**Product**
A brushless DC gearmotor with position feedback, to swing a pedestrian gate from inside its post.

**Who needs it and why**
- Gate builders buy it through our dealers and fit it to their own brackets and drives.
- Dealers repair on site with hand tools, so cables and encoder must be replaceable without soldering or opening the gears.

**Performance**
- 24 V DC, 100 W nominal; the drive gives at most 12 A rms.
- 18 N m at 45 rpm without pause; 36 N m peak.
- Lost motion at the shaft below 1.5°.
- With power off, a person can push the gate open.
- Shaft load: 250 N across, 16 mm ahead of the mounting face, and 100 N towards the body.

**Size and surroundings**
- Body within 70 mm diameter and 210 mm behind the mounting face, cables excluded. The post has a wiring pocket beside the body, from 150 to 210 mm behind the face.
- At most 2.6 kg.
- Dry indoor post, air up to 40 °C, bolted to a 250 mm square metal plate.
- Each cable withstands a 50 N pull.

**Must fit**
- Bracket: 32 mm H8 pilot bore, four M5 screws on a 40 mm circle entering 10 mm, and two opposite keys needing notches 8 mm wide and 6 mm deep.
- Gate hub: 12 mm bore, DIN 6885 keyway for a 4 mm key, seated 8 mm ahead of the face. Shaft tip 27 mm ahead; an M4 end screw enters 10 mm.
- Drive: three Hall lines, 120 electrical degrees apart, and a 1,000-line, two-channel encoder on the motor, at 5 V; keyed four-way power plug and 15-pin D-sub.

**Volume and making**
- 2,000 a year.
- We are a precision machining and motor-winding shop. Mould tools must simply open and shut, without slides.

The designer's answer:

## What the gate asks of the motor

At 45 rpm (4.71 rad/s), 18 N m is 85 W at the shaft. The post is slim and long, so everything should lie on one line. The load cases are 18 N m without pause, 36 N m peak, and 250 N on the hub.

| Layout | At the brief's limits | Verdict |
|---|---|---|
| Direct drive | At 70 mm diameter a 68 mm stack gives about 0.5 × (70 / 55)² = 0.8 N m; 18 N m needs 23 of them, 1.6 m | Too long |
| Worm gear | The motor lies across the post and is longer than 70 mm; a self-locking worm stops a hand push | Out |
| Offset spur gears | A 60 mm last wheel puts 36 / 0.030 = 1,200 N on one mesh | One mesh takes 2.5 times a planet's load, which is 480 N at 36 N m |
| Two planetary stages | In line, load shared by three planets | Chosen |

The ratio is 40, so the motor turns at 1,800 rpm. With a tenth lost in the gears it must give 18 / (40 × 0.9) = 0.50 N m, and 1.0 at peak. At 25:1 and the same diameter the stack would grow from 68 to 109 mm and the body from 188 to 229 mm, past the limit.

## One ring for both stages

Both stages run in one 84-tooth, module 0.5 ring, broached straight through the housing. Suns of 12 and 21 teeth give (1 + 84/12) × (1 + 84/21) = 8 × 5 = 40.

With cold magnets the motor can drive the output to 42 N m, so gears and shaft are worked out for that. The second sun then carries 42 / 5 plus a twentieth for losses, 8.8 N m. That is 8,800 / 5.25 / 3 = 559 N per planet. Flank pressure there is estimated at 1,200 MPa, hence case-hardened 16MnCr5, which bears about 1,500, and 13 mm wide planets.

Each output pin carries 42,000 / 13.1 / 3 = 1,069 N. Overhung, a 6 mm pin would see 1,069 × 13.1 / 2 = 7,000 N mm, or 330 MPa. Held at both ends it sees 1,069 × 13.2 / 8 = 1,764 N mm, or 83 MPa, and the planet stays square. So the output carrier is a cage in one piece with the shaft, and its planets enter through three windows. The first carrier needs no bearing; it floats between the stages.

## A motor whose stack is its wall

A tube round the stack would fit within 70 mm, but it adds a piece and a joint in the heat's way. I leave the stack bare, paint its rim and clamp it between two aluminium bells with three long screws.

The stack is 68 mm long, with six slots, four poles and 17 turns of 0.9 mm wire per tooth. A coil takes 2.86 m, so a phase of two coils has 2 × 0.0175 × 2.86 / 0.636 = 0.157 ohm cold. At an estimated 5.74 A rms and 120 °C the copper loses 3 × 5.74² × 0.22 = 22 W. Back-EMF is estimated at 8.4 V per 1,000 rpm, or 15 V at speed, which leaves 9 of the supply's 24 V for the winding, whose resistance takes 6.5 V at 12 A.

With no power, magnetic cogging adds to the drag that a pushing hand feels. Crowned magnets should hold it near 0.0044 N m, or 0.18 N m at the output. There is no brake, so the gate needs its own latch if it must stay shut unpowered.

## Holding the shaft with 16 mm of bearings

Two sealed 6001 bearings stand side by side, their centres 8 mm apart. The hub load acts 20 mm ahead of the front centre, which therefore carries 250 × 28 / 8 = 875 N. With a 5.1 kN rating, life is (5,100 / 875)³ = 198 million turns, or 73,000 h at 45 rpm. The price of the short spacing is that bearing play is magnified at the hub and at the planets. End load passes through a pressed collar to the bearings and a circlip.

The keyed section is the shaft's weakest. A 9.5 mm circle clears the keyway, and 42 N m gives 16 × 42,000 / (π × 9.5³) = 249 MPa in shear; tempered 42CrMo4 yields at about 430. At 36 N m the keyway's notch raises 106 MPa on the full 12 mm to about 190, under a fatigue limit of some 300. The key bears on the hub over 16 × 1.5 mm: 125 MPa rated and 42,000 / 6 / 24 = 292 at 42 N m, just under the 305 or so at which normalised C45 yields. The gate's hub must be C45 or better.

The reaction of ring and stator together, 42 N m, reaches the output housing at 25 mm radius, as 1,680 N. The dowel alone would press 1,680 / (3 × 3) = 187 MPa into the aluminium, which yields at about 240; the friction of four M3 screws relieves it.

## Feedback that a dealer can change

The rear 608 bearing is bonded in its bell, so the code wheel beside it keeps its place; the front one floats against a wave washer. The reader is soldered to its board on the bench. Board and reader slide in over the disc through a window in the shroud, and two screws hold them. The screw holes leave room to trim the reader.

Three Hall latches sit 60° apart on a C-shaped board round the rear bearing. With four poles that makes 120 electrical degrees.

Both cables form one harness with a moulded grommet, which sits in an open notch of the cover. Phases, feedback and shield all plug in behind the closed motor.

## Pieces and how they are made

| Pieces | Material | Process and what it asks |
|---|---|---|
| Cover, bells, output housing | Aluminium 6061-T6 | Turned, then milled or drilled; blind threads 3 mm deeper than the screws |
| Ring housing | 42CrMo4, nickel plated | Turned, broached; teeth need a clear way through |
| 136 laminations | M400-50A | Stamped; 272,000 a year justify a progressive die |
| Suns, planets | 16MnCr5 | Hobbed, case hardened; hob needs run-out |
| Output shaft, first carrier, collar | 42CrMo4 | Turned; shaft seats ground, up to a relief groove |
| Motor shaft | C45 | Turned, ground |
| Rotor core, sensor hub | 11SMnPb30 | Turned; core pockets milled |
| Magnet sleeve | Stainless 304 | Laser cut, rolled, welded |
| End insulators, shroud | PA6-GF30 | Moulded in two plates; draft, no undercuts |
| Grommet | TPU | Moulded on the jackets, parted in their plane |
| Slot liners, insulating rings, label | PET | Die cut; liners folded hot |
| Tie screws | 23MnB4 | Headed, thread rolled |
| Thrust washers | Spring steel | Laser cut |
| Circuit boards | FR4 | Etched, placed |

Bearings, HK0606 needle bearings, pins, magnets, code wheel, reader, winding wire, connectors, small standard parts and the other screws are bought.

## Building from the front bell backwards

1. Bond, line, wind and varnish the stack.
2. Build the rotor and magnetise its magnets and sensor ring together.
3. Stand the stator in the front bell, lower in the rotor, close with the rear bell and draw up the tie screws.
4. Fit shroud, code wheel and reader.
5. Build the gearbox from its output end, turn it into mesh and fit six radial screws.
6. Plug in the harness and close the cover with two screws.

For service, steps 6 and 4 are simply reversed.

## Verdicts

- **18 N m at 45 rpm without pause:** to be tested. Copper, gears and iron (0.6 kg at about 4 W/kg) lose 22 + 9 + 2 = 33 W. I estimate 120 °C in the winding and 100 °C at the rear bell, which leaves the inner connectors, rated 105 °C, only 5 °C.
- **36 N m peak:** not yet shown; to be measured at 12 A. A 62 mm stack would give 35 N m with warm magnets, 1 N m short. The 68 mm stack gives 35 × 68 / 62 = 38 N m warm, and 38 × 68 / 62 = 42 with cold magnets, which gears and shaft bear, and the key by 4%. As 38 is only 6% above 36, a low reading means a longer stack.
- **24 V, 100 W:** the rated point takes 0.50 × 188.5 = 94 W from the motor. A steady 100 W needs 0.53 N m and is missed by estimate: the losses rise from 33 to 36.5 W, which puts the rear bell at 40 + 60 × 36.5 / 33 = 106 °C, past the connectors' 105 °C. Before release, connectors, jackets and grommet need a hotter grade, or the stack more length. A 62 mm stack would lose 39 W and reach 111 °C.
- **Lost motion:** met by nominal sizes. Teeth give 0.08 / 13.1 rad = 0.35°, and needle play and the first stage bring it to about 0.6° of the 1.5° allowed; the rest would take 0.2 mm more play, well beyond the gears' tolerances.
- **Push by hand:** to be tested for grease and seal drag.
- **250 N and 100 N on the shaft:** met for strength (250 × 20 / 170 = 29 MPa in bending) and bearing life; the shaft's tilt at the planets is to be tested.
- **Size:** met, 62 of 70 mm diameter and 188 of 210 mm behind the face. The cables leave sideways 178 mm behind the face, into the wiring pocket.
- **Mass:** open; 2.4 kg is an estimate, 8% under the limit of 2.6, and must be weighed.
- **Dry post, 40 °C:** met for dryness, by sealed bearings and close spigots; heat stays open, as above. There is no shaft seal for outdoor use.
- **50 N cable pull:** to be tested. It puts about 0.5 MPa on the grommet's flange.
- **Bracket, hub and drive fits:** met in size: 31.98 mm pilot, M5 threads 13 mm deep, notches 8 × 6, 11.99 mm shaft. Gate builders must still confirm a C45 hub, or a harder one if the cold peak measures over 43 N m, and that the drive takes a three-row HD15.
- **Repair without soldering:** met for the harness, undecided for the encoder. A new reader may have to be trimmed by its signal, which takes more than hand tools; whether it can be left untrimmed is to be tested, and if not, the board needs locating pins.
- **2,000 a year, moulds without slides:** the moulds are met, by draft and no undercuts. The volume isn't shown: hours for 12,000 coils and 16,000 gears must be set against the shop's.

design.py (build123d, millimetres) builds the pieces and their assembly, and ends with product, the parts list, where each made piece names the folder of its shop programs. Its other words: bodies: what moves as one, the first standing still; joins: how the copies of a body hold; joints: a tree, each at 0 in the pose drawn; flexible: thin and springy; couples: gears, screws, belts and cables; cables: drawn only; order: each copy with the way it comes from, and how far; show: about six seconds of the product at work; stands: false if it is held, hung or bolted down; mounted: what a wall, door or bench holds; set: formed after fitting; planet: wheels on a carrier; part_of: the larger machine; in_place: wound, tied or threaded where it sits; yearly: how many are made in a year; spec: the ratings, loads, sizes and flows of such a product; drives: what moves each axis; tools: tool points with their payload. Part 1 of 2:

FILE: design.py
"""Brushless servo gearmotor, 57 mm frame, 24 V, 100 W, 40:1, 45 rpm, with Hall sensors and a 1000-line encoder.

Every round piece is built about its own z axis, which points to the output. Angles about that axis
start at the cable side (0) and reach the top at 90. X_... are stations along the product's x axis.
"""
import math

from build123d import *


# ---- Outside
MOTOR_D, STACK_D, GEARBOX_D, BAND_D, NOSE_D, SHAFT_D = 57, 55, 62, 59, 58, 12
COVER_L, REAR_BELL_L, BARE_STACK_L, FRONT_BELL_L, BARREL_L, BAND_L, NOSE_L, SHAFT_OUT = 19, 23, 64, 15, 36, 11, 20, 27
AXIS_Z = GEARBOX_D / 2
X_REAR_BELL = COVER_L
X_FRONT_BELL = X_REAR_BELL + REAR_BELL_L + BARE_STACK_L
X_RING = X_FRONT_BELL + FRONT_BELL_L
RING_L = BARREL_L + BAND_L
X_NOSE = X_RING + RING_L
X_FACE = X_NOSE + NOSE_L
X_TIP = X_FACE + SHAFT_OUT
EDGE, LEAD_IN = 0.3, 0.5  # chamfers on bare edges, and on spigots and seats
NOTCH_W, NOTCH_DEEP, NOTCH_R = 8, 6, 16.5
NOTCH_ANGLES = (90, 270)  # key notches for the gate's bracket
LABEL_L, LABEL_W, LABEL_T, LABEL_CORNER, LABEL_ANGLE, X_LABEL = 42, 13, 0.2, 2, 104, 47

# ---- Fits, on the diameter
# They come off the shaft, unless that is a bought part or a bearing's seat. Round press fits are reamed and ground to IT6.
SPIGOT_PLAY, SLIP, BEARING_GRIP, PRESS, BOND, GLUE = 0.04, 0.01, 0.006, 0.02, 0.02, 0.06
END_FLOAT = 0.1
RELIEF_W, RELIEF_DEEP = 1.1, 0.15  # undercut at ground shoulders
PITCH = {2: 0.4, 2.5: 0.45, 3: 0.5, 4: 0.7, 5: 0.8}
CLEAR = {2: 2.2, 2.5: 2.7, 3: 3.4, 4: 4.5}
SUNK_HEAD = {3: 6.72, 4: 8}  # ISO 10642 M3, DIN 7991 M4

# ---- Encoder cover
COVER_BORE, COVER_FLOOR = 54, 2.5
BOLT_R = 23.5  # circle of the tie screws and cover screws
COVER_SCREW_ANGLES, COVER_SCREW_L = (90, 270), 22
X_CABLES, CABLE_ANGLE = 10, -15
POWER_D, POWER_Y, SIGNAL_D, SIGNAL_Y = 7, 4, 5.5, -4.5  # each jacket, and its place beside the grommet's middle
JACKETS = ((POWER_D, POWER_Y), (SIGNAL_D, SIGNAL_Y))
ENCODER_CABLE_D, RIBBON_WIRE_D = 4, 1.1  # what leaves the feedback lead's sleeve
X_OUTLET, OUTLET_W = 5, 18  # notch for the grommet, open to the rim
JACKET_END, GROMMET_FLANGE, GROMMET_LIP, GROMMET_DRAFT = 23.5, 2, 1.2, 0.5
PHASE_W, PHASE_T, PHASE_PITCH, PHASE_SOCKET_L, PHASE_PLUG_L, PHASE_NOSE_L = 11.5, 5.3, 3.5, 12.5, 7.5, 6  # MR30 pair with its sleeved solder cups
X_PHASE, PHASE_ANGLE, PHASE_R = 8.5, 40, 21.5  # where that pair lies
X_EARTH, EARTH_ANGLE, RIVET_HEAD, RIVET_SUNK = 6.5, 35, 3.6, 0.1  # the rivet that earths the shield
RIVET_D, RIVET_HOLE, TAG_T, TAG_L = 2, 2.1, 0.4, 7
TAG_R = COVER_BORE / 2 - 0.1

# ---- Stator: six slots, 17 turns a tooth
SHEET_T, STACK_SEAT = 0.5, 2  # stacked to height, within half a sheet
STACK_L = BARE_STACK_L + 2 * STACK_SEAT
SHEETS = round(STACK_L / SHEET_T)
X_STACK = X_REAR_BELL + REAR_BELL_L - STACK_SEAT
X_MOTOR_MID = X_STACK + STACK_L / 2
SLOTS, STATOR_BORE, TOOTH_W, SHOE_R, YOKE_R, SLOT_MOUTH = 6, 28, 6.5, 15.2, 20.8, 2.4
SLOT_CORNER, YOKE_CORNER, STACK_PLAY = 0.5, 2, 0.1
INDEX_D, INDEX_ANGLE = 1, 30  # notch that lines the sheets up
TOOTH_ANGLES = [k * 360 / SLOTS for k in range(SLOTS)]
PEG_ANGLES, TIE_ANGLES, TIE_L = TOOTH_ANGLES[0::2], TOOTH_ANGLES[1::2], 106
LINER_T, LINER_BEND, LINER_REACH, CUFF, CUFF_PLAY = 0.25, 0.3, 7.3, 1, 0.1
LINER_L, REBATE_DEEP = STACK_L + 2 * CUFF, CUFF + 2 * CUFF_PLAY
FORMER_D, FORMER_T, FORMER_EDGE, CHEEK_T, CHEEK_H, INNER_CHEEK_W, OUTER_CHEEK_W = 51, 2, 1, 1.2, 6, 13, 16
PEG_D, PEG_L, DRAFT, ROOT_FILLET, START_SLOT = 3.1, 2.5, 1, 0.6, 1.4
LUG_W, LUG_R, LUG_SEAT_D, LUG_SEAT_DEEP = 2.8, 25.9, 3, 2.5  # each end insulator's lug clocks its bell to the teeth
WIRE_D, WIRE_PITCH, ROWS, LAYERS, COIL_TAIL = 0.9, 1, 5, 4, 6.5

# ---- Bells
BELL_BORE, REAR_SPIGOT_L, REAR_FLOOR, BOSS_D, BOSS_TOP, SHAFT_HOLE = 52, 1.5, 5, 26, 8.5, 16
LEAD_SLOT_W, LEAD_SLOT_L, LEAD_SLOT_R = 7, 15, 20  # passes the phase socket and the Hall plug
FRONT_FLOOR, FRONT_SPIGOT_D, FRONT_SPIGOT_L, FRONT_RECESS_D, FRONT_WEB = 9, 54, 10, 32, 1.4
TIE_THREAD, TIE_DRILL, TIE_ROLLED, TIE_WIRE = 11.5, 13.5, 12, 2.7
CAP_HEAD_D, CAP_HEAD_H, CAP_SOCKET, CAP_SOCKET_DEEP = 5.5, 3, 2.5, 1.65  # ISO 4762 M3
MOTOR_BEARING, OUTPUT_BEARING = (8, 22, 7), (12, 28, 8)  # 608-2RS and 6001-2RS: bore, outside, width
SHIM_T, WAVE_GAP, WAVE_T, WAVE_SQUEEZE, WAVE_D, WAVE_BORE = 0.3, 1, 0.25, 0.2, 21.5, 17
X_REAR_BEARING = X_REAR_BELL + BOSS_TOP - MOTOR_BEARING[2]
X_FRONT_BEARING = X_FRONT_BELL + FRONT_FLOOR
X_SHIM = X_FRONT_BEARING + MOTOR_BEARING[2] + WAVE_GAP  # keeps the wave washer's crests off the soft bell
X_BELL_BACK = X_REAR_BELL - REAR_SPIGOT_L
BARRIER_T, BARRIER_D, BARRIER_BORE, BARRIER_NOTCH, BARRIER_OPEN = 0.5, 51, 27, 4.5, 26

# ---- Rotor: four poles
# The magnets' width and crown suit the six slot mouths: cogging is about 1% of the rated torque.
POLES, MAGNETS_IN_ROW, MAGNET_L, MAGNET_W, MAGNET_T, MAGNET_CROWN, MAGNET_GAP = 4, 3, 22, 13.5, 4, 10, 0.1
POLE_ANGLES = [k * 360 / POLES for k in range(POLES)]
CORE_D, CORE_BORE, CORE_GRIP_L, ROTOR_D, SLEEVE_T = 24, 10, 12, 27, 0.3
POCKET_R, POCKET_W, POCKET_L, POCKET_RELIEF = 9.1, MAGNET_W + MAGNET_GAP, MAGNETS_IN_ROW * (MAGNET_L + MAGNET_GAP) + MAGNET_GAP, 6
SHAFT_COLLAR_D, SHAFT_COLLAR_L, TAIL_D, TAIL_STEP_D, TAIL_FLAT, TAIL_FLAT_L = 12, 3, 6, 7.8, 0.5, 5
X_MOTOR_SHAFT, X_MOTOR_SHAFT_END = 9.5, X_RING + FRONT_SPIGOT_L
MOTOR_SHAFT_L = X_MOTOR_SHAFT_END - X_MOTOR_SHAFT
X_SENSOR, SENSOR_D, SENSOR_BORE, SENSOR_T, HUB_FLANGE_D, HUB_FLANGE_T, HUB_D = 28.5, 33, 26, 2.5, 31, 1.5, 16
HUB_L = X_STACK - SHAFT_COLLAR_L - X_SENSOR

# ---- Hall board and encoder
HALL_T, HALL_D, HALL_BORE, HALL_OPEN = 1.6, 51, 27, 30
HALL_SCREW_R, HALL_SCREW_ANGLES, HALL_SCREW_L = 21.5, (75, 285), 6
HALL_R, HALL_ANGLES, HALL_SOCKET_R = 16, (120, 180, 240), 20.8
X_HALL = X_REAR_BELL + REAR_FLOOR + BARRIER_T
WHEEL_D, WHEEL_T, WHEEL_HUB_D, WHEEL_HUB_L, WHEEL_L, SET_SCREW_L = 25.4, 0.3, 13, 4.5, 6, 4
READER_ANGLE, READER_FROM, READER_TO, READER_W, READER_LIFT, READER_SLIDE = 180, 9.8, 17.5, 9, 0.2, 3.2
READER_AHEAD, READER_BEHIND = 1.2, 0.4  # room on each side of the disc; the wave washer goes solid after 1.0 at most
READER_PIN_R, READER_PIN_PITCH, READER_PIN_HOLE = 14, 2, 0.8
READER_PINS = [(-READER_PIN_R, (k - 1.5) * READER_PIN_PITCH) for k in range(4)]
SHROUD_D, SHROUD_WALL, SHROUD_FLOOR, SHROUD_H, SHROUD_BOSS_D, SHROUD_HOLE, SHROUD_SCREW_L = 32, 1.5, 1.2, 8.5, 6, 2.9, 14
SHROUD_PILOT_L, SHROUD_BORE, SHROUD_PLAY, SHROUD_PEG_R, SHROUD_PEG_D, SHROUD_PEG_HOLE = 2, 13.5, 0.1, 13, 1.9, (2.05, 2.5)
SHROUD_SCREW_R, SHROUD_SCREW_ANGLES = 18, (115, 245)
ENCODER_BOARD_T, ENCODER_EAR_D, ENCODER_HOLE = 1.2, 8, 3.2  # the holes leave room to trim the reader while it gives its signal
FEEDBACK_SOCKET, HALL_LINK_SOCKET, SOCKET_MOUTH, SOCKET_HIGH = (1.5, 10), (11.7, -1), 3.5, 1.5  # Molex Pico-Clasp, side entry, for 105 C
X_ENCODER_BOARD = X_BELL_BACK - SHROUD_H

# ---- Gearing: (1 + 84/12) x (1 + 84/21) = 8 x 5 = 40
MODULE, PRESSURE_ANGLE, BACKLASH, PLANETS = 0.5, 20, 0.04, 3
RING = (84, -0.3)  # teeth, profile shift
RING_ADDENDUM = 0.8  # in modules: the ring's tips stay clear of the planets' hobbed root fillets
SUN_1, PLANET_1, ORBIT_1, FACE_1 = (12, 0.3), (36, -0.3), 12, 8
SUN_2, PLANET_2, ORBIT_2, FACE_2 = (21, 0.2), (31, 0), 13.1, 13
RATIO_1, RATIO_2 = 1 + RING[0] / SUN_1[0], 1 + RING[0] / SUN_2[0]
PLANET_ANGLES = [k * 360 / PLANETS for k in range(PLANETS)]
# Drawn cup needle bearing HK0606, which brings its own outer raceway: in an N6 seat, on an h5 pin, it has 0.01 to 0.03 of play.
PIN_D, NEEDLE_D, NEEDLE_L, NEEDLE_GRIP, NEEDLE_PLAY, NEEDLE_SUNK = 6, 10, 6, 0.012, 0.03, 0.3
PLANET_BORE = NEEDLE_D - NEEDLE_GRIP
CARRIER_D, CARRIER_T, WASHER_T, TOOTH_EDGE = 38, 6, 0.5, 0.2
REAR_CHEEK, FRONT_CHEEK, SUN_ROOM_D = 4, 5, 13  # the output carrier is a cage: two cheeks and three posts
WINDOW_L, WINDOW_W, WINDOW_CORNER, WINDOW_FLOOR = FACE_2 + 2 * END_FLOAT, 21, 3, 3
CAGE_L, OUTPUT_PIN_L = REAR_CHEEK + WINDOW_L + FRONT_CHEEK, REAR_CHEEK + FACE_2 + FRONT_CHEEK
WASHER_1, WASHER_2 = (53, 10), (CARRIER_D, 12.2)  # outside, bore
SHANK_D, SHANK_L, SHANK_HOLE_L, CROSS_PIN_D, CROSS_PIN_IN = 5, 8, 9, 2, 4
MOTOR_PHASE = 180 / SUN_1[0]  # the input sun turns a gap to each planet
SUN_PIN_ANGLE = READER_ANGLE - MOTOR_PHASE
SPLINE_D, SPLINE_BORE = 10.7, 9.8  # the output sun's own teeth, topped, are its spline
X_PLANET_1 = X_MOTOR_SHAFT_END + WASHER_T + END_FLOAT
X_CARRIER_1 = X_PLANET_1 + FACE_1 + END_FLOAT
X_CARRIER_2 = X_CARRIER_1 + CARRIER_T + WASHER_T + END_FLOAT
X_PLANET_2 = X_CARRIER_2 + REAR_CHEEK + END_FLOAT
SUN_GAP = 0.8  # between the suns' ends: the stack's tolerance and the carrier's float
SUN_1_FACE = X_CARRIER_1 - SUN_GAP - X_MOTOR_SHAFT_END
SUN_2_L = X_PLANET_2 + FACE_2 - X_CARRIER_1

# ---- Ring housing and output
RADIAL_SCREW_AT, RADIAL_SCREW_SUNK, RADIAL_SCREW_L, RADIAL_THREAD = 5.5, 0.35, 10, 9.5
RADIAL_ANGLES = [30 + k * 60 for k in range(6)]
RING_REAR_SEAT = X_PLANET_1 - X_RING
NOSE_SPIGOT_D, NOSE_SPIGOT_L, RING_FRONT_SEAT, NOSE_RECESS_D, NOSE_RECESS = 44, 2.5, 3, 40, 1
NOSE_SCREW_R, NOSE_SCREW_L, NOSE_COUNTERBORE, NOSE_THREAD, NOSE_DRILL = 25, 20, (6, 6), 9, 11
NOSE_SCREW_ANGLES = [22.5 + k * 90 for k in range(4)]
DOWEL_D, DOWEL_HOLE_D, DOWEL_L, DOWEL_IN_RING, DOWEL_IN_NOSE = 3, 2.99, 8, 5, 4
PILOT_D, PILOT_PLAY, PILOT_L, LIP_D = 32, 0.02, 2, 24
MOUNT_PCD, MOUNT_THREAD, MOUNT_DRILL = 40, 13, 15.5  # for screws that enter 10
MOUNT_ANGLES = [45 + k * 90 for k in range(4)]
CIRCLIP_D, CIRCLIP_T, CIRCLIP_GROOVE_W = 29.4, 1.2, 1.3  # DIN 472 28 x 1.2
X_OUTPUT_BEARING = X_FACE - 2 * OUTPUT_BEARING[2]
COLLAR_D, COLLAR_L = 16, 8
# DIN 6885 AB 4 x 4 x 18 on a 12 h7 shaft, its square end at the collar. It bears over 16: 125 MPa at 18 N m and 292 at 42, in a hub of C45 or better.
KEY_W, KEY_L, KEY_DEEP, KEY_ANGLE = 4, 18, 2.5, 270
KEYWAY_W, KEY_BEARS = KEY_W - PRESS, KEY_L - KEY_W / 2  # P9
TIP_SCREW, TIP_MOUTH, TIP_THREAD, TIP_DRILL = 4, 5, 12, 14.5  # M4 x 10 centre hole, for the screw that draws a hub against the collar
OUTPUT_SHAFT_L, TIP_CHAMFER = X_TIP - X_CARRIER_2, 0.8


# ---------------------------------------------------------------- drawing aids
def polar(r, angle):
    return r * math.cos(math.radians(angle)), r * math.sin(math.radians(angle))


def ring_of(r, angles):
    return [polar(r, a) for a in angles]


def radial(r, angle, z):
    """A place on a round wall, with z pointing outward and x along the axis."""
    return Plane((*polar(r, angle), z), x_dir=(0, 0, 1), z_dir=(*polar(1, angle), 0)).location


def chamfered(outline):
    """The (r, z) corners of a turned outline whose rows are (diameter, z) or (diameter, z, chamfer)."""
    corners = [Vector(row[0] / 2, row[1]) for row in outline]
    points = []
    for k, (corner, row) in enumerate(zip(corners, outline)):
        neighbours = (corners[k - 1], corners[(k + 1) % len(corners)])
        points += [corner + (n - corner).normalized() * row[2] for n in neighbours] if len(row) > 2 else [corner]
    return [(p.X, p.Y) for p in points]


def half_section(outline):
    with BuildSketch(Plane.XZ) as sketch:
        with BuildLine():
            Polyline(chamfered(outline), close=True)
        make_face()
    return sketch.sketch


def ring_outline(outside, bore, length, edge=None):
    rows = [(bore, 0), (outside, 0), (outside, length), (bore, length)]
    return [(*row, edge) for row in rows] if edge else rows


def undercut(d, z):
    """Turns the relief groove that begins at z into a shaft of diameter d."""
    revolve(half_section([(d - 2 * RELIEF_DEEP, z), (d + 0.2, z), (d + 0.2, z + RELIEF_W), (d - 2 * RELIEF_DEEP, z + RELIEF_W)]), Axis.Z, mode=Mode.SUBTRACT)


def tapped_hole(size, thread, drilled):
    Hole(size / 2, thread)
    Hole((size - PITCH[size]) / 2, drilled)


def pitch_d(gear):
    return MODULE * gear[0]


def tip_d(gear):
    return pitch_d(gear) + 2 * MODULE * (1 + gear[1])


def root_d(gear):
    return pitch_d(gear) - 2 * MODULE * (1.25 - gear[1])


def flanks(gear, inner_d, outer_d, thinner):
    """Points on the involute flanks of all teeth, in order round the gear; a tooth is centred on x."""
    teeth, shift = gear
    alpha = math.radians(PRESSURE_ANGLE)
    base_d = pitch_d(gear) * math.cos(alpha)
    involute = lambda angle: math.tan(angle) - angle
    thickness = MODULE * (math.pi / 2 + 2 * shift * math.tan(alpha)) - thinner
    half = lambda d: math.degrees(thickness / pitch_d(gear) + involute(alpha) - involute(math.acos(min(base_d / d, 1))))
    steps = [inner_d + (outer_d - inner_d) * k / 4 for k in range(5)]
    return [[polar(d / 2, k * 360 / teeth + side * half(d)) for d in steps[::-side]] for k in range(teeth) for side in (-1, 1)]


def toothed(sides):
    """The section that these flanks bound, with arcs for tips and roots."""
    edges = []
    for side, following in zip(sides, sides[1:] + sides[:1]):
        land = (Vector(side[-1]) + Vector(following[0])).normalized() * math.hypot(*side[-1])
        edges += [Edge.make_spline([Vector(p) for p in side]), Edge.make_three_point_arc(side[-1], land, following[0])]
    return Face(Wire(edges))


def gear_section(gear):
    return toothed(flanks(gear, root_d(gear), tip_d(gear) + 0.1, BACKLASH))


RING_BORE = pitch_d(RING) - 2 * MODULE * (RING_ADDENDUM - RING[1])
RING_FLANKS = flanks(RING, RING_BORE - 0.1, tip_d(RING) + MODULE / 2, -BACKLASH)
SPLINE_FLANKS = flanks(SUN_2, SPLINE_BORE - 0.1, SPLINE_D, BACKLASH - SLIP)


# ---------------------------------------------------------------- housings
COVER_OUTLINE = [(0, 0), (MOTOR_D, 0, LEAD_IN), (MOTOR_D, COVER_L, EDGE), (COVER_BORE, COVER_L, LEAD_IN), (COVER_BORE, COVER_FLOOR), (0, COVER_FLOOR)]


def make_encoder_cover():
    with BuildPart() as cover:
        revolve(half_section(COVER_OUTLINE), Axis.Z)
        with Locations([Location((x, y, 0), (180, 0, 0)) for x, y in ring_of(BOLT_R, COVER_SCREW_ANGLES)]):
            CounterSinkHole(CLEAR[3] / 2, SUNK_HEAD[3] / 2, COVER_FLOOR + 1, 90)
        with Locations(Rot(0, 0, CABLE_ANGLE) * Pos(0, 0, X_OUTLET)):
            Box(MOTOR_D, OUTLET_W, COVER_L, align=(Align.MIN, Align.CENTER, Align.MIN), mode=Mode.SUBTRACT)
        with Locations(radial(MOTOR_D / 2, EARTH_ANGLE, X_EARTH)):
            CounterSinkHole(RIVET_HOLE / 2, RIVET_HEAD / 2 + RIVET_SUNK, 4, 90)
    return cover.part


def grommet_band(inside, outside, half_width):
    """A piece of a ring, in the cables' plane."""
    with BuildSketch() as band:
        with Locations((JACKET_END, 0)):
            Rectangle(MOTOR_D, 2 * half_width, align=(Align.MIN, Align.CENTER))
        Circle(outside, mode=Mode.INTERSECT)
        Circle(inside, mode=Mode.SUBTRACT)
    return band.sketch


def make_cable_grommet():
    """Moulded on to both polyurethane jackets, to which it fuses; all three are of a grade for 105 C. The cover's notch slides into its grooves, and the rear bell shuts it in."""
    bore, wall, half = COVER_BORE / 2, MOTOR_D / 2, OUTLET_W / 2
    beside, bell, rim = X_CABLES - X_OUTLET, X_BELL_BACK - X_CABLES, COVER_L - X_CABLES
    flange, lip = grommet_band(BOLT_R - 1, bore, half + GROMMET_FLANGE), grommet_band(wall, wall + GROMMET_LIP, half + GROMMET_LIP)
    neck = grommet_band(bore - 1, wall + GROMMET_LIP / 2, half)
    with BuildPart() as grommet:
        for band, rearward, forward in ((flange, beside + GROMMET_FLANGE, bell), (neck, beside, beside), (lip, beside, beside)):
            extrude(band, -rearward, taper=GROMMET_DRAFT)
            extrude(band, forward, taper=GROMMET_DRAFT)
        for inside, forward in ((bore - 1, bell), (bore, rim)):  # fills the rest of the notch
            extrude(grommet_band(inside, wall, half), forward, taper=GROMMET_DRAFT)
        with BuildSketch(Plane.YZ):
            for d, y in JACKETS:
                with Locations((y, 0)):
                    Circle(d / 2)
        extrude(amount=MOTOR_D, mode=Mode.SUBTRACT)
    return grommet.part


REAR_BELL_OUTLINE = [
    (SHAFT_HOLE, -REAR_SPIGOT_L, EDGE), (COVER_BORE - SPIGOT_PLAY, -REAR_SPIGOT_L, EDGE), (COVER_BORE - SPIGOT_PLAY, 0), (MOTOR_D, 0, EDGE),
    (MOTOR_D, REAR_BELL_L, EDGE), (STACK_D, REAR_BELL_L, EDGE), (STACK_D, REAR_BELL_L - STACK_SEAT), (BELL_BORE, REAR_BELL_L - STACK_SEAT),
    (BELL_BORE, BOSS_TOP), (MOTOR_BEARING[1] + BOND, BOSS_TOP, LEAD_IN), (MOTOR_BEARING[1] + BOND, X_REAR_BEARING - X_REAR_BELL), (SHAFT_HOLE, X_REAR_BEARING - X_REAR_BELL)]
SHROUD_SCREWS = ring_of(SHROUD_SCREW_R, SHROUD_SCREW_ANGLES)
REAR_BELL_TAPS = {3: ring_of(BOLT_R, COVER_SCREW_ANGLES), 2.5: SHROUD_SCREWS, 2: ring_of(HALL_SCREW_R, HALL_SCREW_ANGLES)}


def make_rear_bell():
    with BuildPart() as bell:
        revolve(half_section(REAR_BELL_OUTLINE), Axis.Z)
        with BuildSketch(Plane.XY.offset(REAR_FLOOR)):  # well for the Hall board, round the bearing boss
            Circle(BELL_BORE / 2)
            Circle(BOSS_D / 2, mode=Mode.SUBTRACT)
        extrude(amount=BOSS_TOP - REAR_FLOOR, mode=Mode.SUBTRACT)
        with Locations(ring_of(BOLT_R, TIE_ANGLES)):
            Hole(CLEAR[3] / 2, BOSS_TOP)
        with BuildSketch():  # way for the leads, chamfered at both ends
            with Locations((LEAD_SLOT_R, 0)):
                SlotOverall(LEAD_SLOT_L, LEAD_SLOT_W, rotation=90)
        extrude(amount=BOSS_TOP, both=True, mode=Mode.SUBTRACT)
        ends = bell.edges(Select.LAST).group_by(Axis.Z)
        chamfer(ends[0] + ends[-1], LEAD_IN)
        with Locations((LUG_R, 0, REAR_BELL_L - STACK_SEAT)):
            Hole(LUG_SEAT_D / 2, LUG_SEAT_DEEP)
        with Locations((SHROUD_PEG_R, 0, -REAR_SPIGOT_L)):
            Hole(SHROUD_PEG_HOLE[0] / 2, SHROUD_PEG_HOLE[1])
        for size, places in REAR_BELL_TAPS.items():
            with Locations(places):
                Hole(size / 2, BOSS_TOP)
    return bell.part


FRONT_BELL_END = FRONT_BELL_L + FRONT_SPIGOT_L
FRONT_SEAT = FRONT_FLOOR + MOTOR_BEARING[2] + SHIM_T + WAVE_GAP
FRONT_BELL_OUTLINE = [
    (STACK_D, 0, EDGE), (GEARBOX_D, 0, EDGE), (GEARBOX_D, FRONT_BELL_L, EDGE), (FRONT_SPIGOT_D - SPIGOT_PLAY, FRONT_BELL_L),
    (FRONT_SPIGOT_D - SPIGOT_PLAY, FRONT_BELL_END, LEAD_IN), (FRONT_RECESS_D, FRONT_BELL_END, EDGE), (FRONT_RECESS_D, FRONT_SEAT + FRONT_WEB),
    (SHAFT_HOLE, FRONT_SEAT + FRONT_WEB), (SHAFT_HOLE, FRONT_SEAT), (MOTOR_BEARING[1] + SLIP, FRONT_SEAT), (MOTOR_BEARING[1] + SLIP, FRONT_FLOOR, LEAD_IN),
    (BELL_BORE, FRONT_FLOOR), (BELL_BORE, STACK_SEAT), (STACK_D, STACK_SEAT)]
SPIGOT_WALL = (FRONT_SPIGOT_D - FRONT_RECESS_D) / 2


def make_front_bell():
    with BuildPart() as bell:
        revolve(half_section(FRONT_BELL_OUTLINE), Axis.Z)
        with Locations([(x, y, FRONT_FLOOR) for x, y in ring_of(BOLT_R, TIE_ANGLES)]):
            tapped_hole(3, TIE_THREAD, TIE_DRILL)
        with Locations((LUG_R, 0, STACK_SEAT)):
            Hole(LUG_SEAT_D / 2, LUG_SEAT_DEEP)
        with Locations([radial(FRONT_SPIGOT_D / 2, a, FRONT_BELL_L + RADIAL_SCREW_AT) for a in RADIAL_ANGLES]):
            tapped_hole(4, RADIAL_THREAD, SPIGOT_WALL + 1)
    return bell.part


RING_OUTLINE = [
    (FRONT_SPIGOT_D, 0, LEAD_IN), (GEARBOX_D, 0, EDGE), (GEARBOX_D, BARREL_L, EDGE), (BAND_D, BARREL_L), (BAND_D, RING_L, EDGE),
    (NOSE_SPIGOT_D, RING_L, LEAD_IN), (NOSE_SPIGOT_D, RING_L - RING_FRONT_SEAT), (RING_BORE, RING_L - RING_FRONT_SEAT, EDGE),
    (RING_BORE, RING_REAR_SEAT, EDGE), (FRONT_SPIGOT_D, RING_REAR_SEAT)]
RADIAL_SINK_D = SUNK_HEAD[4] + 2 * RADIAL_SCREW_SUNK


def make_ring_housing():
    with BuildPart() as housing:
        revolve(half_section(RING_OUTLINE), Axis.Z)
        with Locations([radial(GEARBOX_D / 2, a, RADIAL_SCREW_AT) for a in RADIAL_ANGLES]):
            CounterSinkHole(CLEAR[4] / 2, RADIAL_SINK_D / 2, 6, 90)
        with Locations([(x, y, RING_L) for x, y in ring_of(NOSE_SCREW_R, NOSE_SCREW_ANGLES)]):
            tapped_hole(3, NOSE_THREAD, NOSE_DRILL)
        with Locations((NOSE_SCREW_R, 0, RING_L)):
            Hole(DOWEL_HOLE_D / 2, DOWEL_IN_RING + 1)
        extrude(toothed(RING_FLANKS), RING_L, mode=Mode.SUBTRACT)
    return housing.part


CIRCLIP_AT = X_OUTPUT_BEARING - X_NOSE - CIRCLIP_GROOVE_W
NOSE_OUTLINE = [
    (NOSE_RECESS_D, -NOSE_SPIGOT_L, EDGE), (NOSE_SPIGOT_D - SPIGOT_PLAY, -NOSE_SPIGOT_L, LEAD_IN), (NOSE_SPIGOT_D - SPIGOT_PLAY, 0), (NOSE_D, 0, EDGE),
    (NOSE_D, NOSE_L, EDGE), (PILOT_D - PILOT_PLAY, NOSE_L), (PILOT_D - PILOT_PLAY, NOSE_L + PILOT_L, LEAD_IN), (LIP_D, NOSE_L + PILOT_L),
    (LIP_D, NOSE_L), (OUTPUT_BEARING[1] + BOND, NOSE_L), (OUTPUT_BEARING[1] + BOND, NOSE_RECESS, EDGE), (NOSE_RECESS_D, NOSE_RECESS)]


def make_output_housing():
    with BuildPart() as housing:
        revolve(half_section(NOSE_OUTLINE), Axis.Z)
        with BuildSketch(Plane.XY.offset(CIRCLIP_AT)):
            Circle(CIRCLIP_D / 2)
        extrude(amount=CIRCLIP_GROOVE_W, mode=Mode.SUBTRACT)
        with BuildSketch(Plane.XY.offset(NOSE_L)):  # key notches
            for angle in NOTCH_ANGLES:
                with Locations(polar(NOTCH_R + NOSE_D / 4, angle)):
                    SlotOverall(NOSE_D / 2, NOTCH_W, rotation=angle)
        extrude(amount=-NOTCH_DEEP, mode=Mode.SUBTRACT)
        with Locations([(x, y, NOSE_L) for x, y in ring_of(MOUNT_PCD / 2, MOUNT_ANGLES)]):
            tapped_hole(5, MOUNT_THREAD, MOUNT_DRILL)
        with Locations([(x, y, NOSE_L) for x, y in ring_of(NOSE_SCREW_R, NOSE_SCREW_ANGLES)]):
            CounterBoreHole(CLEAR[3] / 2, NOSE_COUNTERBORE[0] / 2, NOSE_COUNTERBORE[1], NOSE_L + 1)
        with Locations((NOSE_SCREW_R, 0, 0)):
            Hole(DOWEL_D / 2, DOWEL_IN_NOSE)
    return housing.part


def make_label():
    """Blank film, curved to the stack."""
    with BuildPart() as label:
        revolve(half_section(ring_outline(STACK_D - STACK_PLAY + 2 * LABEL_T, STACK_D - STACK_PLAY, LABEL_L)), Axis.Z)
        with BuildSketch(Plane.YZ):
            with Locations((0, LABEL_L / 2)):
                RectangleRounded(STACK_D * math.sin(LABEL_W / STACK_D), LABEL_L, LABEL_CORNER)
        extrude(amount=STACK_D, mode=Mode.INTERSECT)
    return label.part


# ---------------------------------------------------------------- stator
HALF_SLOT = 180 / SLOTS


def across_slot(point):
    """A point (along, beside) of the tooth at angle 0, seen from the middle of the slot that follows it."""
    turned = Vector(point).rotate(Axis.Z, -HALF_SLOT)
    return turned.X, turned.Y


def both_sides(half):
    """Mirrors rows (x, y, ...) about the slot's middle, on which the last row lies."""
    return half + [(x, -y, *rest) for x, y, *rest in half[-2::-1]]


SLOT_FLANK = [across_slot((SHOE_R, TOOTH_W / 2)), across_slot((YOKE_R, TOOTH_W / 2)), (YOKE_R / math.cos(math.radians(HALF_SLOT)), 0)]
SHOE_TIP = (SHOE_R - SLOT_MOUTH / 2 * math.sin(math.radians(HALF_SLOT))) / math.cos(math.radians(HALF_SLOT))
SLOT_OUTLINE = both_sides([(STATOR_BORE / 2 - 1, -SLOT_MOUTH / 2, 0), (SHOE_TIP, -SLOT_MOUTH / 2, SLOT_CORNER),
                           (*SLOT_FLANK[0], SLOT_CORNER), (*SLOT_FLANK[1], SLOT_CORNER), (*SLOT_FLANK[2], YOKE_CORNER)])
LINER_PATH = both_sides([(*across_slot((SHOE_R, LINER_REACH)), 0), (*SLOT_FLANK[0], LINER_BEND + LINER_T), (*SLOT_FLANK[1], LINER_BEND + LINER_T),
                         (*SLOT_FLANK[2], YOKE_CORNER)])


def make_lamination():
    """Fully annealed M400-50A electrical steel, with insulating bonding varnish on both faces."""
    with BuildSketch() as slot:
        with BuildLine():
            edge = FilletPolyline([row[:2] for row in SLOT_OUTLINE], radius=[row[2] for row in SLOT_OUTLINE[1:-1]])
            Line(edge @ 1, edge @ 0)
        make_face()
    with BuildPart() as sheet:
        with BuildSketch():
            Circle((STACK_D - STACK_PLAY) / 2)
            Circle(STATOR_BORE / 2, mode=Mode.SUBTRACT)
            with PolarLocations(0, SLOTS, HALF_SLOT):
                add(slot.sketch, mode=Mode.SUBTRACT)
            with PolarLocations(BOLT_R, SLOTS):
                Circle(CLEAR[3] / 2, mode=Mode.SUBTRACT)
            with Locations(polar(STACK_D / 2, INDEX_ANGLE)):
                Circle(INDEX_D / 2, mode=Mode.SUBTRACT)
        extrude(amount=SHEET_T)
    return sheet.part


def make_slot_liner():
    """Covers yoke, flanks and the backs of both pole shoes, and stands out of the stack at each end."""
    with BuildPart() as liner:
        with BuildSketch():
            with BuildLine():
                FilletPolyline([row[:2] for row in LINER_PATH], radius=[row[2] for row in LINER_PATH[1:-1]])
                offset(amount=LINER_T, side=Side.LEFT)
            make_face()
        extrude(amount=LINER_L, dir=(0, 0, 1))
    return liner.part


FORMER_W, FORMER_FROM, FORMER_TO = TOOTH_W + 2 * LINER_T, SHOE_R + LINER_T, YOKE_R - LINER_T
START_Y = (FORMER_W + WIRE_PITCH) / 2


def cuff_rebates():
    """The six slots, a little enlarged: room for the liners' cuffs under an end insulator."""
    with BuildSketch() as slot:
        Polygon([row[:2] for row in SLOT_OUTLINE], align=None)
        offset(amount=CUFF_PLAY, kind=Kind.INTERSECTION)
    with BuildSketch() as slots:
        with PolarLocations(0, SLOTS, HALF_SLOT):
            add(slot.sketch)
    return slots.sketch


def make_end_insulator():
    with BuildPart() as bridge:  # what the wire of one tooth is wound over
        with BuildSketch(Plane.YZ.offset(FORMER_FROM - CHEEK_T / 2)) as section:
            Rectangle(FORMER_W, FORMER_T, align=(Align.CENTER, Align.MIN))
            fillet(section.vertices().group_by(Axis.Y)[-1], FORMER_EDGE)
        extrude(amount=FORMER_TO - FORMER_FROM + CHEEK_T)
    with BuildPart() as insulator:
        with BuildSketch():
            Circle(FORMER_D / 2)
            RegularPolygon(FORMER_TO, SLOTS, major_radius=False, rotation=HALF_SLOT, mode=Mode.SUBTRACT)
            with PolarLocations(BOLT_R + CLEAR[3] / 2, len(TIE_ANGLES), TIE_ANGLES[0]):
                SlotOverall(2 * CLEAR[3], CLEAR[3], mode=Mode.SUBTRACT)
            with Locations((LUG_R - LUG_W / 2, 0)):
                SlotCenterToCenter(LUG_W, LUG_W)
        extrude(amount=FORMER_T)
        with PolarLocations(0, SLOTS):
            add(bridge.part)
        with BuildSketch():  # cheeks
            with PolarLocations(FORMER_FROM - CHEEK_T / 2, SLOTS):
                Rectangle(CHEEK_T, INNER_CHEEK_W)
        extrude(amount=CHEEK_H, taper=DRAFT)
        with BuildSketch(Plane.XY.offset(FORMER_T)):
            with PolarLocations(FORMER_TO + CHEEK_T / 2, SLOTS):
                Rectangle(CHEEK_T, OUTER_CHEEK_W)
        extrude(amount=CHEEK_H - FORMER_T, taper=DRAFT)
        roots = insulator.edges().filter_by_position(Axis.Z, FORMER_T - 0.01, FORMER_T + 0.01)
        fillet([edge for edge in roots if math.isclose(edge.length, OUTER_CHEEK_W, abs_tol=0.01)], ROOT_FILLET)
        with BuildSketch(Plane.XY.offset(FORMER_T)):  # each coil's start leaves through the outer cheek, under its turns
            with PolarLocations(FORMER_TO + CHEEK_T / 2, SLOTS):
                with Locations((0, -START_Y)):
                    Rectangle(CHEEK_T + 3 * ROOT_FILLET, START_SLOT)
        extrude(amount=CHEEK_H, taper=-DRAFT, mode=Mode.SUBTRACT)
        extrude(cuff_rebates(), REBATE_DEEP, dir=(0, 0, 1), mode=Mode.SUBTRACT)
        with BuildSketch():  # pegs for the stack's three spare holes
            with Locations(ring_of(BOLT_R, PEG_ANGLES)):
                Circle(PEG_D / 2)
        extrude(amount=-PEG_L, taper=DRAFT)
    return insulator.part


def coil_corners():
    """Corners (x, y, z, bend radius) of the wire: it steps one row at the rear end, and climbs a layer at each cheek."""
    corners, turns = [], LAYERS * (ROWS - 1) + 1
    for turn in range(turns):
        passes, step = divmod(turn, ROWS - 1)
        x = FORMER_TO - WIRE_PITCH / 2 - LINER_T / 5 - WIRE_PITCH * (ROWS - 1 - step if passes % 2 else step)
        arriving, leaving = max(turn - 1, 0) // (ROWS - 1), min(passes, LAYERS - 1)
        for side, end, layer in ((1, -1, arriving), (1, 1, leaving), (-1, 1, leaving), (-1, -1, leaving)):
            lift = WIRE_PITCH * (layer + 0.5)
            corners.append((x, side * (FORMER_W / 2 + lift), end * (STACK_L / 2 + FORMER_T + lift), FORMER_EDGE + lift))
    corners[0] = (*corners[0][:2], -STACK_L / 2, 0)
    corners[-1] = (*corners[-1][:2], -STACK_L / 2 - COIL_TAIL, 0)
    return corners


def make_coil():
    corners = [(Vector(row[:3]), row[3]) for row in coil_corners()]
    path, last = [], corners[0][0]
    for (before, _), (corner, radius), (after, _) in zip(corners, corners[1:], corners[2:]):
        arriving, leaving = (corner - before).normalized(), (after - corner).normalized()
        setback = radius * math.tan(math.radians(arriving.get_angle(leaving)) / 2)
        path += [Edge.make_line(last, corner - arriving * setback), Edge.make_tangent_arc(corner - arriving * setback, arriving, corner + leaving * setback)]
        last = corner + leaving * setback
    with BuildPart() as coil:
        with BuildSketch(Plane(corners[0][0])):
            Circle(WIRE_D / 2)
        sweep(path=Wire([*path, Edge.make_line(last, corners[-1][0])]))
    return coil.part


def make_insulating_ring():
    """A C-shaped film on the floor of each bell, open where the leads pass."""
    with BuildPart() as ring:
        add(hall_plate(BARRIER_D, BARRIER_BORE, BARRIER_NOTCH, BARRIER_OPEN, 3))
        extrude(amount=BARRIER_T)
    return ring.part


def hall_plate(outside, bore, notch, opening, hole):
    with BuildSketch() as plate:
        Circle(outside / 2)
        Circle(bore / 2, mode=Mode.SUBTRACT)
        Polygon((0, 0), polar(outside, -opening), polar(outside, opening), align=None, mode=Mode.SUBTRACT)
        with PolarLocations(BOLT_R + notch / 2, len(TIE_ANGLES), TIE_ANGLES[0]):
            SlotOverall(2 * notch, notch, mode=Mode.SUBTRACT)
        with Locations(ring_of(HALL_SCREW_R, HALL_SCREW_ANGLES)):
            Circle(hole / 2, mode=Mode.SUBTRACT)
    return plate.sketch


# ---------------------------------------------------------------- rotor
JOURNAL_D = MOTOR_BEARING[0] + BEARING_GRIP
JOURNAL_AT, REAR_SHOULDER, COLLAR_AT, CORE_AT, FRONT_SHOULDER = (
    x - X_MOTOR_SHAFT for x in (X_REAR_BEARING - 0.5, X_REAR_BEARING + MOTOR_BEARING[2], X_STACK - SHAFT_COLLAR_L, X_STACK, X_FRONT_BEARING))
MOTOR_SHAFT_OUTLINE = [
    (0, 0), (TAIL_D - SLIP, 0, EDGE), (TAIL_D - SLIP, WHEEL_L), (TAIL_STEP_D, WHEEL_L),  # the code wheel stops on this step
    (TAIL_STEP_D, JOURNAL_AT - 1), (JOURNAL_D, JOURNAL_AT), (JOURNAL_D, REAR_SHOULDER),
    (CORE_BORE + PRESS, REAR_SHOULDER, EDGE), (CORE_BORE + PRESS, COLLAR_AT), (SHAFT_COLLAR_D, COLLAR_AT), (SHAFT_COLLAR_D, CORE_AT),
    (CORE_BORE + PRESS, CORE_AT), (CORE_BORE + PRESS, CORE_AT + CORE_GRIP_L), (CORE_BORE - SPIGOT_PLAY, CORE_AT + CORE_GRIP_L + 1),
    (CORE_BORE - SPIGOT_PLAY, FRONT_SHOULDER, EDGE), (JOURNAL_D, FRONT_SHOULDER), (JOURNAL_D, MOTOR_SHAFT_L, EDGE), (0, MOTOR_SHAFT_L)]


def make_motor_shaft():
    with BuildPart() as shaft:
        revolve(half_section(MOTOR_SHAFT_OUTLINE), Axis.Z)
        undercut(JOURNAL_D, REAR_SHOULDER - RELIEF_W)
        undercut(JOURNAL_D, FRONT_SHOULDER)
        with Locations((0, 0, MOTOR_SHAFT_L)):  # socket for the input sun
            CounterSinkHole(SHANK_D / 2, SHANK_D / 2 + EDGE, SHANK_HOLE_L, 90)
        with Locations(radial(0, 90, MOTOR_SHAFT_L - CROSS_PIN_IN)):
            Hole(CROSS_PIN_D / 2, JOURNAL_D)
        with Locations((0, TAIL_D / 2 - TAIL_FLAT, 0)):  # flat for the code wheel's set screw
            Box(TAIL_D, TAIL_D, TAIL_FLAT_L, align=(Align.CENTER, Align.MIN, Align.MIN), mode=Mode.SUBTRACT)
    return shaft.part


def turned(outline):
    with BuildPart() as piece:
        revolve(half_section(outline), Axis.Z)
    return piece.part


CORE_OUTLINE = ring_outline(CORE_D, CORE_BORE, STACK_L, LEAD_IN)
HUB_OUTLINE = [
    (CORE_BORE, 0, EDGE), (SENSOR_BORE - GLUE, 0, EDGE), (SENSOR_BORE - GLUE, SENSOR_T), (HUB_FLANGE_D, SENSOR_T), (HUB_FLANGE_D, SENSOR_T + HUB_FLANGE_T),
    (HUB_D, SENSOR_T + HUB_FLANGE_T), (HUB_D, HUB_L, EDGE), (CORE_BORE, HUB_L, LEAD_IN)]


def make_rotor_core():
    """Each pole's magnets lie in a pocket, between two lips and two end walls; cross cuts free its corners."""
    with BuildPart() as core:
        revolve(half_section(CORE_OUTLINE), Axis.Z)
        for angle in POLE_ANGLES:
            with BuildSketch(Plane(radial(POCKET_R, angle, STACK_L / 2))):
                Rectangle(POCKET_L, POCKET_W)
                with GridLocations(POCKET_L - POCKET_RELIEF, 0, 2, 1):
                    Rectangle(POCKET_RELIEF, CORE_D)
            extrude(amount=CORE_D / 2 - POCKET_R + 1, mode=Mode.SUBTRACT)
    return core.part


def make_sensor_hub():
    return turned(HUB_OUTLINE)


def make_sensor_ring():
    return turned(ring_outline(SENSOR_D, SENSOR_BORE, SENSOR_T, EDGE))


def make_magnet():
    with BuildPart() as magnet:
        with BuildSketch():
            Rectangle(MAGNET_T, MAGNET_W, align=(Align.MIN, Align.CENTER))
            with Locations((MAGNET_T - MAGNET_CROWN, 0)):
                Circle(MAGNET_CROWN, mode=Mode.INTERSECT)
        extrude(amount=MAGNET_L)
    return magnet.part


def make_magnet_sleeve():
    return turned(ring_outline(ROTOR_D, ROTOR_D - 2 * SLEEVE_T, STACK_L))


# ---------------------------------------------------------------- feedback
def make_hall_board():
    with BuildPart() as board:
        extrude(hall_plate(HALL_D, HALL_BORE, BARRIER_NOTCH, HALL_OPEN, CLEAR[2]), HALL_T)
    return board.part


def make_encoder_shroud():
    """A cup whose pilot centres it in the bell. Its window lets the key reach the set screw, then guides the reader to its stop."""
    draft, upright = SHROUD_H * math.tan(math.radians(DRAFT)), (Align.CENTER, Align.CENTER, Align.MIN)
    with BuildPart() as shroud:
        with BuildSketch() as outline:
            Circle(SHROUD_D / 2)
            with Locations(SHROUD_SCREWS):
                Circle(SHROUD_BOSS_D / 2)
            fillet([v for v in outline.vertices() if abs(v.Y) > 1 and math.isclose(math.hypot(v.X, v.Y), SHROUD_D / 2)], ROOT_FILLET)
        extrude(amount=SHROUD_H, taper=DRAFT)
        with Locations((0, 0, SHROUD_FLOOR)):
            Cone(SHROUD_D / 2 - SHROUD_WALL, SHROUD_D / 2 - SHROUD_WALL + draft, SHROUD_H, align=upright, mode=Mode.SUBTRACT)
        fillet(shroud.edges().filter_by_position(Axis.Z, SHROUD_FLOOR - 0.01, SHROUD_FLOOR + 0.01), ROOT_FILLET)
        revolve(half_section([(0, 0), (0, -SHROUD_PILOT_L), (SHAFT_HOLE - SHROUD_PLAY, -SHROUD_PILOT_L, EDGE), (SHAFT_HOLE - SHROUD_PLAY, 0)]), Axis.Z)
        Hole(SHROUD_BORE / 2, SHROUD_H)
        with Locations((SHROUD_PEG_R, 0, -SHROUD_PILOT_L)):
            Cylinder(SHROUD_PEG_D / 2, SHROUD_PILOT_L, align=upright)
        with BuildSketch():
            with Locations((-READER_FROM, 0)):
                Rectangle(SHROUD_D / 2, READER_W + SHROUD_PLAY, align=(Align.MAX, Align.CENTER))
        extrude(amount=SHROUD_H, taper=-DRAFT, mode=Mode.SUBTRACT)
        with Locations(SHROUD_SCREWS):
            Cone(SHROUD_HOLE / 2, SHROUD_HOLE / 2 + draft, SHROUD_H, align=upright, mode=Mode.SUBTRACT)
    return shroud.part


def make_encoder_board():
    with BuildPart() as board:
        with BuildSketch():
            Circle(SHROUD_D / 2)
            with Locations((SHROUD_SCREWS[0][0], 0)):
                SlotCenterToCenter(2 * SHROUD_SCREWS[0][1], ENCODER_EAR_D, rotation=90)
            with Locations(SHROUD_SCREWS):
                Circle(ENCODER_HOLE / 2, mode=Mode.SUBTRACT)
            with Locations(READER_PINS):
                Circle(READER_PIN_HOLE / 2, mode=Mode.SUBTRACT)
        extrude(amount=ENCODER_BOARD_T)
    return board.part


def make_code_wheel():
    with BuildPart() as wheel:
        revolve(half_section([(TAIL_D, 0), (WHEEL_HUB_D, 0, EDGE), (WHEEL_HUB_D, WHEEL_HUB_L), (WHEEL_D, WHEEL_HUB_L), (WHEEL_D, WHEEL_HUB_L + WHEEL_T),
                              (WHEEL_HUB_D, WHEEL_HUB_L + WHEEL_T), (WHEEL_HUB_D, WHEEL_L), (TAIL_D, WHEEL_L, EDGE)]), Axis.Z)
        with Locations(radial(WHEEL_HUB_D / 2, 90, WHEEL_HUB_L / 2)):
            Hole(3 / 2, WHEEL_HUB_D / 2)
    return wheel.part


def make_encoder_reader():
    """A fork with the emitter on one side of the code wheel and the detector on the other; it hangs from the board."""
    disc_front = X_BELL_BACK - X_MOTOR_SHAFT - WHEEL_HUB_L - WHEEL_T
    with BuildPart() as reader:
        with BuildSketch(Plane.XY.offset(READER_LIFT)):
            with Locations((-(READER_FROM + READER_TO) / 2, 0)):
                RectangleRounded(READER_TO - READER_FROM, READER_W, 1)
        extrude(amount=SHROUD_H - READER_LIFT)
        with BuildSketch(Plane.XY.offset(disc_front - READER_AHEAD)):
            Circle(WHEEL_D / 2 + 0.6)
        extrude(amount=READER_AHEAD + WHEEL_T + READER_BEHIND, mode=Mode.SUBTRACT)
        with BuildSketch(Plane.XY.offset(SHROUD_H)):
            with Locations(READER_PINS):
                Circle(0.3)
        extrude(amount=ENCODER_BOARD_T + 1)
    return reader.part


# ---------------------------------------------------------------- gears and output
SUN_1_OUTLINE = [(0, -SHANK_L), (SHANK_D - BOND, -SHANK_L, LEAD_IN), (SHANK_D - BOND, 0), (tip_d(SUN_1), 0), (tip_d(SUN_1), SUN_1_FACE, LEAD_IN), (0, SUN_1_FACE)]
SUN_2_OUTLINE = [(0, 0), (SPLINE_D + PRESS, 0, EDGE), (SPLINE_D + PRESS, CARRIER_T), (tip_d(SUN_2), CARRIER_T), (tip_d(SUN_2), SUN_2_L, LEAD_IN), (0, SUN_2_L)]
PLANET_1_OUTLINE = ring_outline(tip_d(PLANET_1), PLANET_BORE, FACE_1, EDGE)
PLANET_2_OUTLINE = ring_outline(tip_d(PLANET_2), PLANET_BORE, FACE_2, EDGE)
CARRIER_OUTLINE = ring_outline(CARRIER_D, SPLINE_BORE, CARRIER_T, LEAD_IN)
PIN_HOLE_D = PIN_D - PRESS


def hobbed(outline, gear, start, end):
    """A turned blank with teeth from start to end."""
    with BuildSketch(Plane.XY.offset(start)) as gaps:
        Circle(tip_d(gear) / 2 + MODULE)
        add(gear_section(gear), mode=Mode.SUBTRACT)
    with BuildPart() as wheel:
        revolve(half_section(outline), Axis.Z)
        extrude(gaps.sketch, end - start, mode=Mode.SUBTRACT)
    return wheel.part


def make_input_sun():
    with BuildPart() as sun:
        add(hobbed(SUN_1_OUTLINE, SUN_1, 0, SUN_1_FACE))
        with Locations(radial(0, SUN_PIN_ANGLE, -CROSS_PIN_IN)):
            Hole(CROSS_PIN_D / 2, SHANK_D)
    return sun.part


def make_output_sun():
    return hobbed(SUN_2_OUTLINE, SUN_2, 0, SUN_2_L)


def make_input_planet():
    return hobbed(PLANET_1_OUTLINE, PLANET_1, 0, FACE_1)


def make_output_planet():
    return hobbed(PLANET_2_OUTLINE, PLANET_2, 0, FACE_2)

def make_first_carrier():
    with BuildPart() as carrier:
        revolve(half_section(CARRIER_OUTLINE), Axis.Z)
        extrude(toothed(SPLINE_FLANKS), CARRIER_T, mode=Mode.SUBTRACT)
        with Locations([Location((x, y, 0), (180, 0, 0)) for x, y in ring_of(ORBIT_1, PLANET_ANGLES)]):
            CounterSinkHole(PIN_HOLE_D / 2, PIN_D / 2 + EDGE, CARRIER_T, 90)
    return carrier.part


OUTPUT_SEAT_D = SHAFT_D + BEARING_GRIP
OUTPUT_SHOULDER, OUTPUT_SEAT_END = X_OUTPUT_BEARING - X_CARRIER_2, X_FACE + COLLAR_L - X_CARRIER_2
KEY_AT, WINDOW_AT = OUTPUT_SEAT_END + KEY_BEARS / 2, REAR_CHEEK + WINDOW_L / 2
OUTPUT_SHAFT_OUTLINE = [
    (0, 0), (CARRIER_D, 0, LEAD_IN), (CARRIER_D, CAGE_L, LEAD_IN), (COLLAR_D, CAGE_L), (COLLAR_D, OUTPUT_SHOULDER, EDGE), (OUTPUT_SEAT_D, OUTPUT_SHOULDER),
    (OUTPUT_SEAT_D, OUTPUT_SEAT_END), (SHAFT_D - SLIP, OUTPUT_SEAT_END + 0.5), (SHAFT_D - SLIP, OUTPUT_SHAFT_L, TIP_CHAMFER), (0, OUTPUT_SHAFT_L)]
COLLAR_BORE = SHAFT_D - PRESS
COLLAR_OUTLINE = ring_outline(COLLAR_D, COLLAR_BORE, COLLAR_L, EDGE)


def make_output_shaft():
    """In one piece with the second carrier, a cage whose two cheeks hold each pin at both ends. The planets go in through its windows."""
    with BuildPart() as shaft:
        revolve(half_section(OUTPUT_SHAFT_OUTLINE), Axis.Z)
        undercut(OUTPUT_SEAT_D, OUTPUT_SHOULDER)
        Hole(SUN_ROOM_D / 2, REAR_CHEEK + WINDOW_L)
        with Locations([Location((x, y, 0), (180, 0, 0)) for x, y in ring_of(ORBIT_2, PLANET_ANGLES)]):
            CounterSinkHole(PIN_HOLE_D / 2, PIN_D / 2 + EDGE, CAGE_L, 90)
        for angle in PLANET_ANGLES:
            with BuildSketch(Plane(radial(WINDOW_FLOOR, angle, WINDOW_AT))):
                RectangleRounded(WINDOW_L, WINDOW_W, WINDOW_CORNER)
            extrude(amount=CARRIER_D / 2, mode=Mode.SUBTRACT)
        with BuildSketch(Plane(radial(SHAFT_D / 2, KEY_ANGLE, OUTPUT_SEAT_END))):  # the keyway's rear end lies under the collar
            SlotCenterPoint((KEY_BEARS / 2, 0), (0, 0), KEYWAY_W)
        extrude(amount=-KEY_DEEP, mode=Mode.SUBTRACT)
        with Locations((0, 0, OUTPUT_SHAFT_L)):
            tapped_hole(TIP_SCREW, TIP_THREAD, TIP_DRILL)
            CounterSinkHole(TIP_SCREW / 2, TIP_MOUTH / 2, TIP_THREAD, 90)
    return shaft.part


def make_collar():
    return turned(COLLAR_OUTLINE)


def washer(outside, bore, thickness):
    with BuildPart() as disc:
        with BuildSketch():
            Circle(outside / 2)
            Circle(bore / 2, mode=Mode.SUBTRACT)
        extrude(amount=thickness)
    return disc.part


def make_input_washer():
    return washer(*WASHER_1, WASHER_T)


def make_middle_washer():
    return washer(*WASHER_2, WASHER_T)


# ---------------------------------------------------------------- screws and standard parts
CAP_HEAD = [(CAP_HEAD_D, 0), (CAP_HEAD_D, CAP_HEAD_H, EDGE), (0, CAP_HEAD_H)]


def socket(across_flats, top, depth):
    with BuildSketch(Plane.XY.offset(top)) as hexagon:
        RegularPolygon(across_flats / 2, 6, major_radius=False)
    extrude(hexagon.sketch, -depth, mode=Mode.SUBTRACT)


def cross_recess(span, top, depth):
    with BuildSketch(Plane.XY.offset(top)) as cross:
        Rectangle(span, span / 4)
        Rectangle(span / 4, span)
    extrude(cross.sketch, -depth, mode=Mode.SUBTRACT)


def make_cap_screw(length):
    """ISO 4762 M3"""
    with BuildPart() as screw:
        revolve(half_section([(0, -length), (3, -length, 0.36), (3, 0), *CAP_HEAD]), Axis.Z)
        socket(CAP_SOCKET, CAP_HEAD_H, CAP_SOCKET_DEEP)
    return screw.part


def make_tie_screw():
    """Longer than ISO 4762 lists for M3: headed from wire, with a rolled thread at its tip."""
    with BuildPart() as screw:
        revolve(half_section([(0, -TIE_L), (3, -TIE_L, EDGE), (3, TIE_ROLLED - TIE_L), (TIE_WIRE, TIE_ROLLED - TIE_L), (TIE_WIRE, 0), *CAP_HEAD]), Axis.Z)
        socket(CAP_SOCKET, CAP_HEAD_H, CAP_SOCKET_DEEP)
    return screw.part


def make_countersunk_screw(size, length):
    head = SUNK_HEAD[size]
    with BuildPart() as screw:
        revolve(half_section([(0, -length), (size, -length, size / 10), (size, (size - head) / 2), (head, 0), (0, 0)]), Axis.Z)
        socket({3: 2, 4: 2.5}[size], 0, 0.44 * size)
    return screw.part


def make_pan_screw(size, length):
    """ISO 7045"""
    high = {2: 1.6, 2.5: 2.1}[size]
    with BuildPart() as screw:
        revolve(half_section([(0, -length), (size, -length, 0.12 * size), (size, 0), (2 * size, 0), (2 * size, 0.45 * high), (1.2 * size, high), (0, high)]), Axis.Z)
        cross_recess(size, high, 0.6 * high)
    return screw.part


def make_set_screw():
    """ISO 4026 M3"""
    with BuildPart() as screw:
        revolve(half_section([(0, -SET_SCREW_L), (3, -SET_SCREW_L, 0.36), (3, 0), (0, 0)]), Axis.Z)
        socket(1.5, 0, 1.2)
    return screw.part


def make_rivet():
    """Countersunk, with its tail upset over the tag."""
    grip, tail_d, tail_h = MOTOR_D / 2 - RIVET_SUNK - TAG_R + TAG_T, 1.6 * RIVET_D, 0.5 * RIVET_D
    return turned([(0, -grip - tail_h), (tail_d, -grip - tail_h, EDGE), (tail_d, -grip), (RIVET_D, -grip), (RIVET_D, (RIVET_D - RIVET_HEAD) / 2), (RIVET_HEAD, 0), (0, 0)])


def make_pin(d, length):
    return turned([(0, 0), (d, 0, d / 10), (d, length, d / 10), (0, length)])


def make_bearing(bore, outside, width):
    """Inner ring, and outer ring with balls and seals."""
    parting = bore + 0.32 * (outside - bore)
    return washer(parting, bore, width), turned([(parting + 0.56, 0), (outside, 0, EDGE), (outside, width, EDGE), (parting + 0.56, width)])


def make_needle_bearing():
    return turned(ring_outline(NEEDLE_D, PIN_D + NEEDLE_PLAY, NEEDLE_L, TOOTH_EDGE))


def make_wave_washer():
    swing = (WAVE_GAP + WAVE_SQUEEZE - WAVE_T) / 2
    rims = [Edge.make_spline([Vector(*polar(d / 2, a), swing * (1 + math.cos(math.radians(3 * a))) - WAVE_SQUEEZE) for a in range(0, 360, 15)], periodic=True)
            for d in (WAVE_BORE, WAVE_D)]
    with BuildPart() as spring:
        extrude(Face.make_surface_from_curves(*rims), WAVE_T, dir=(0, 0, 1))
    return spring.part
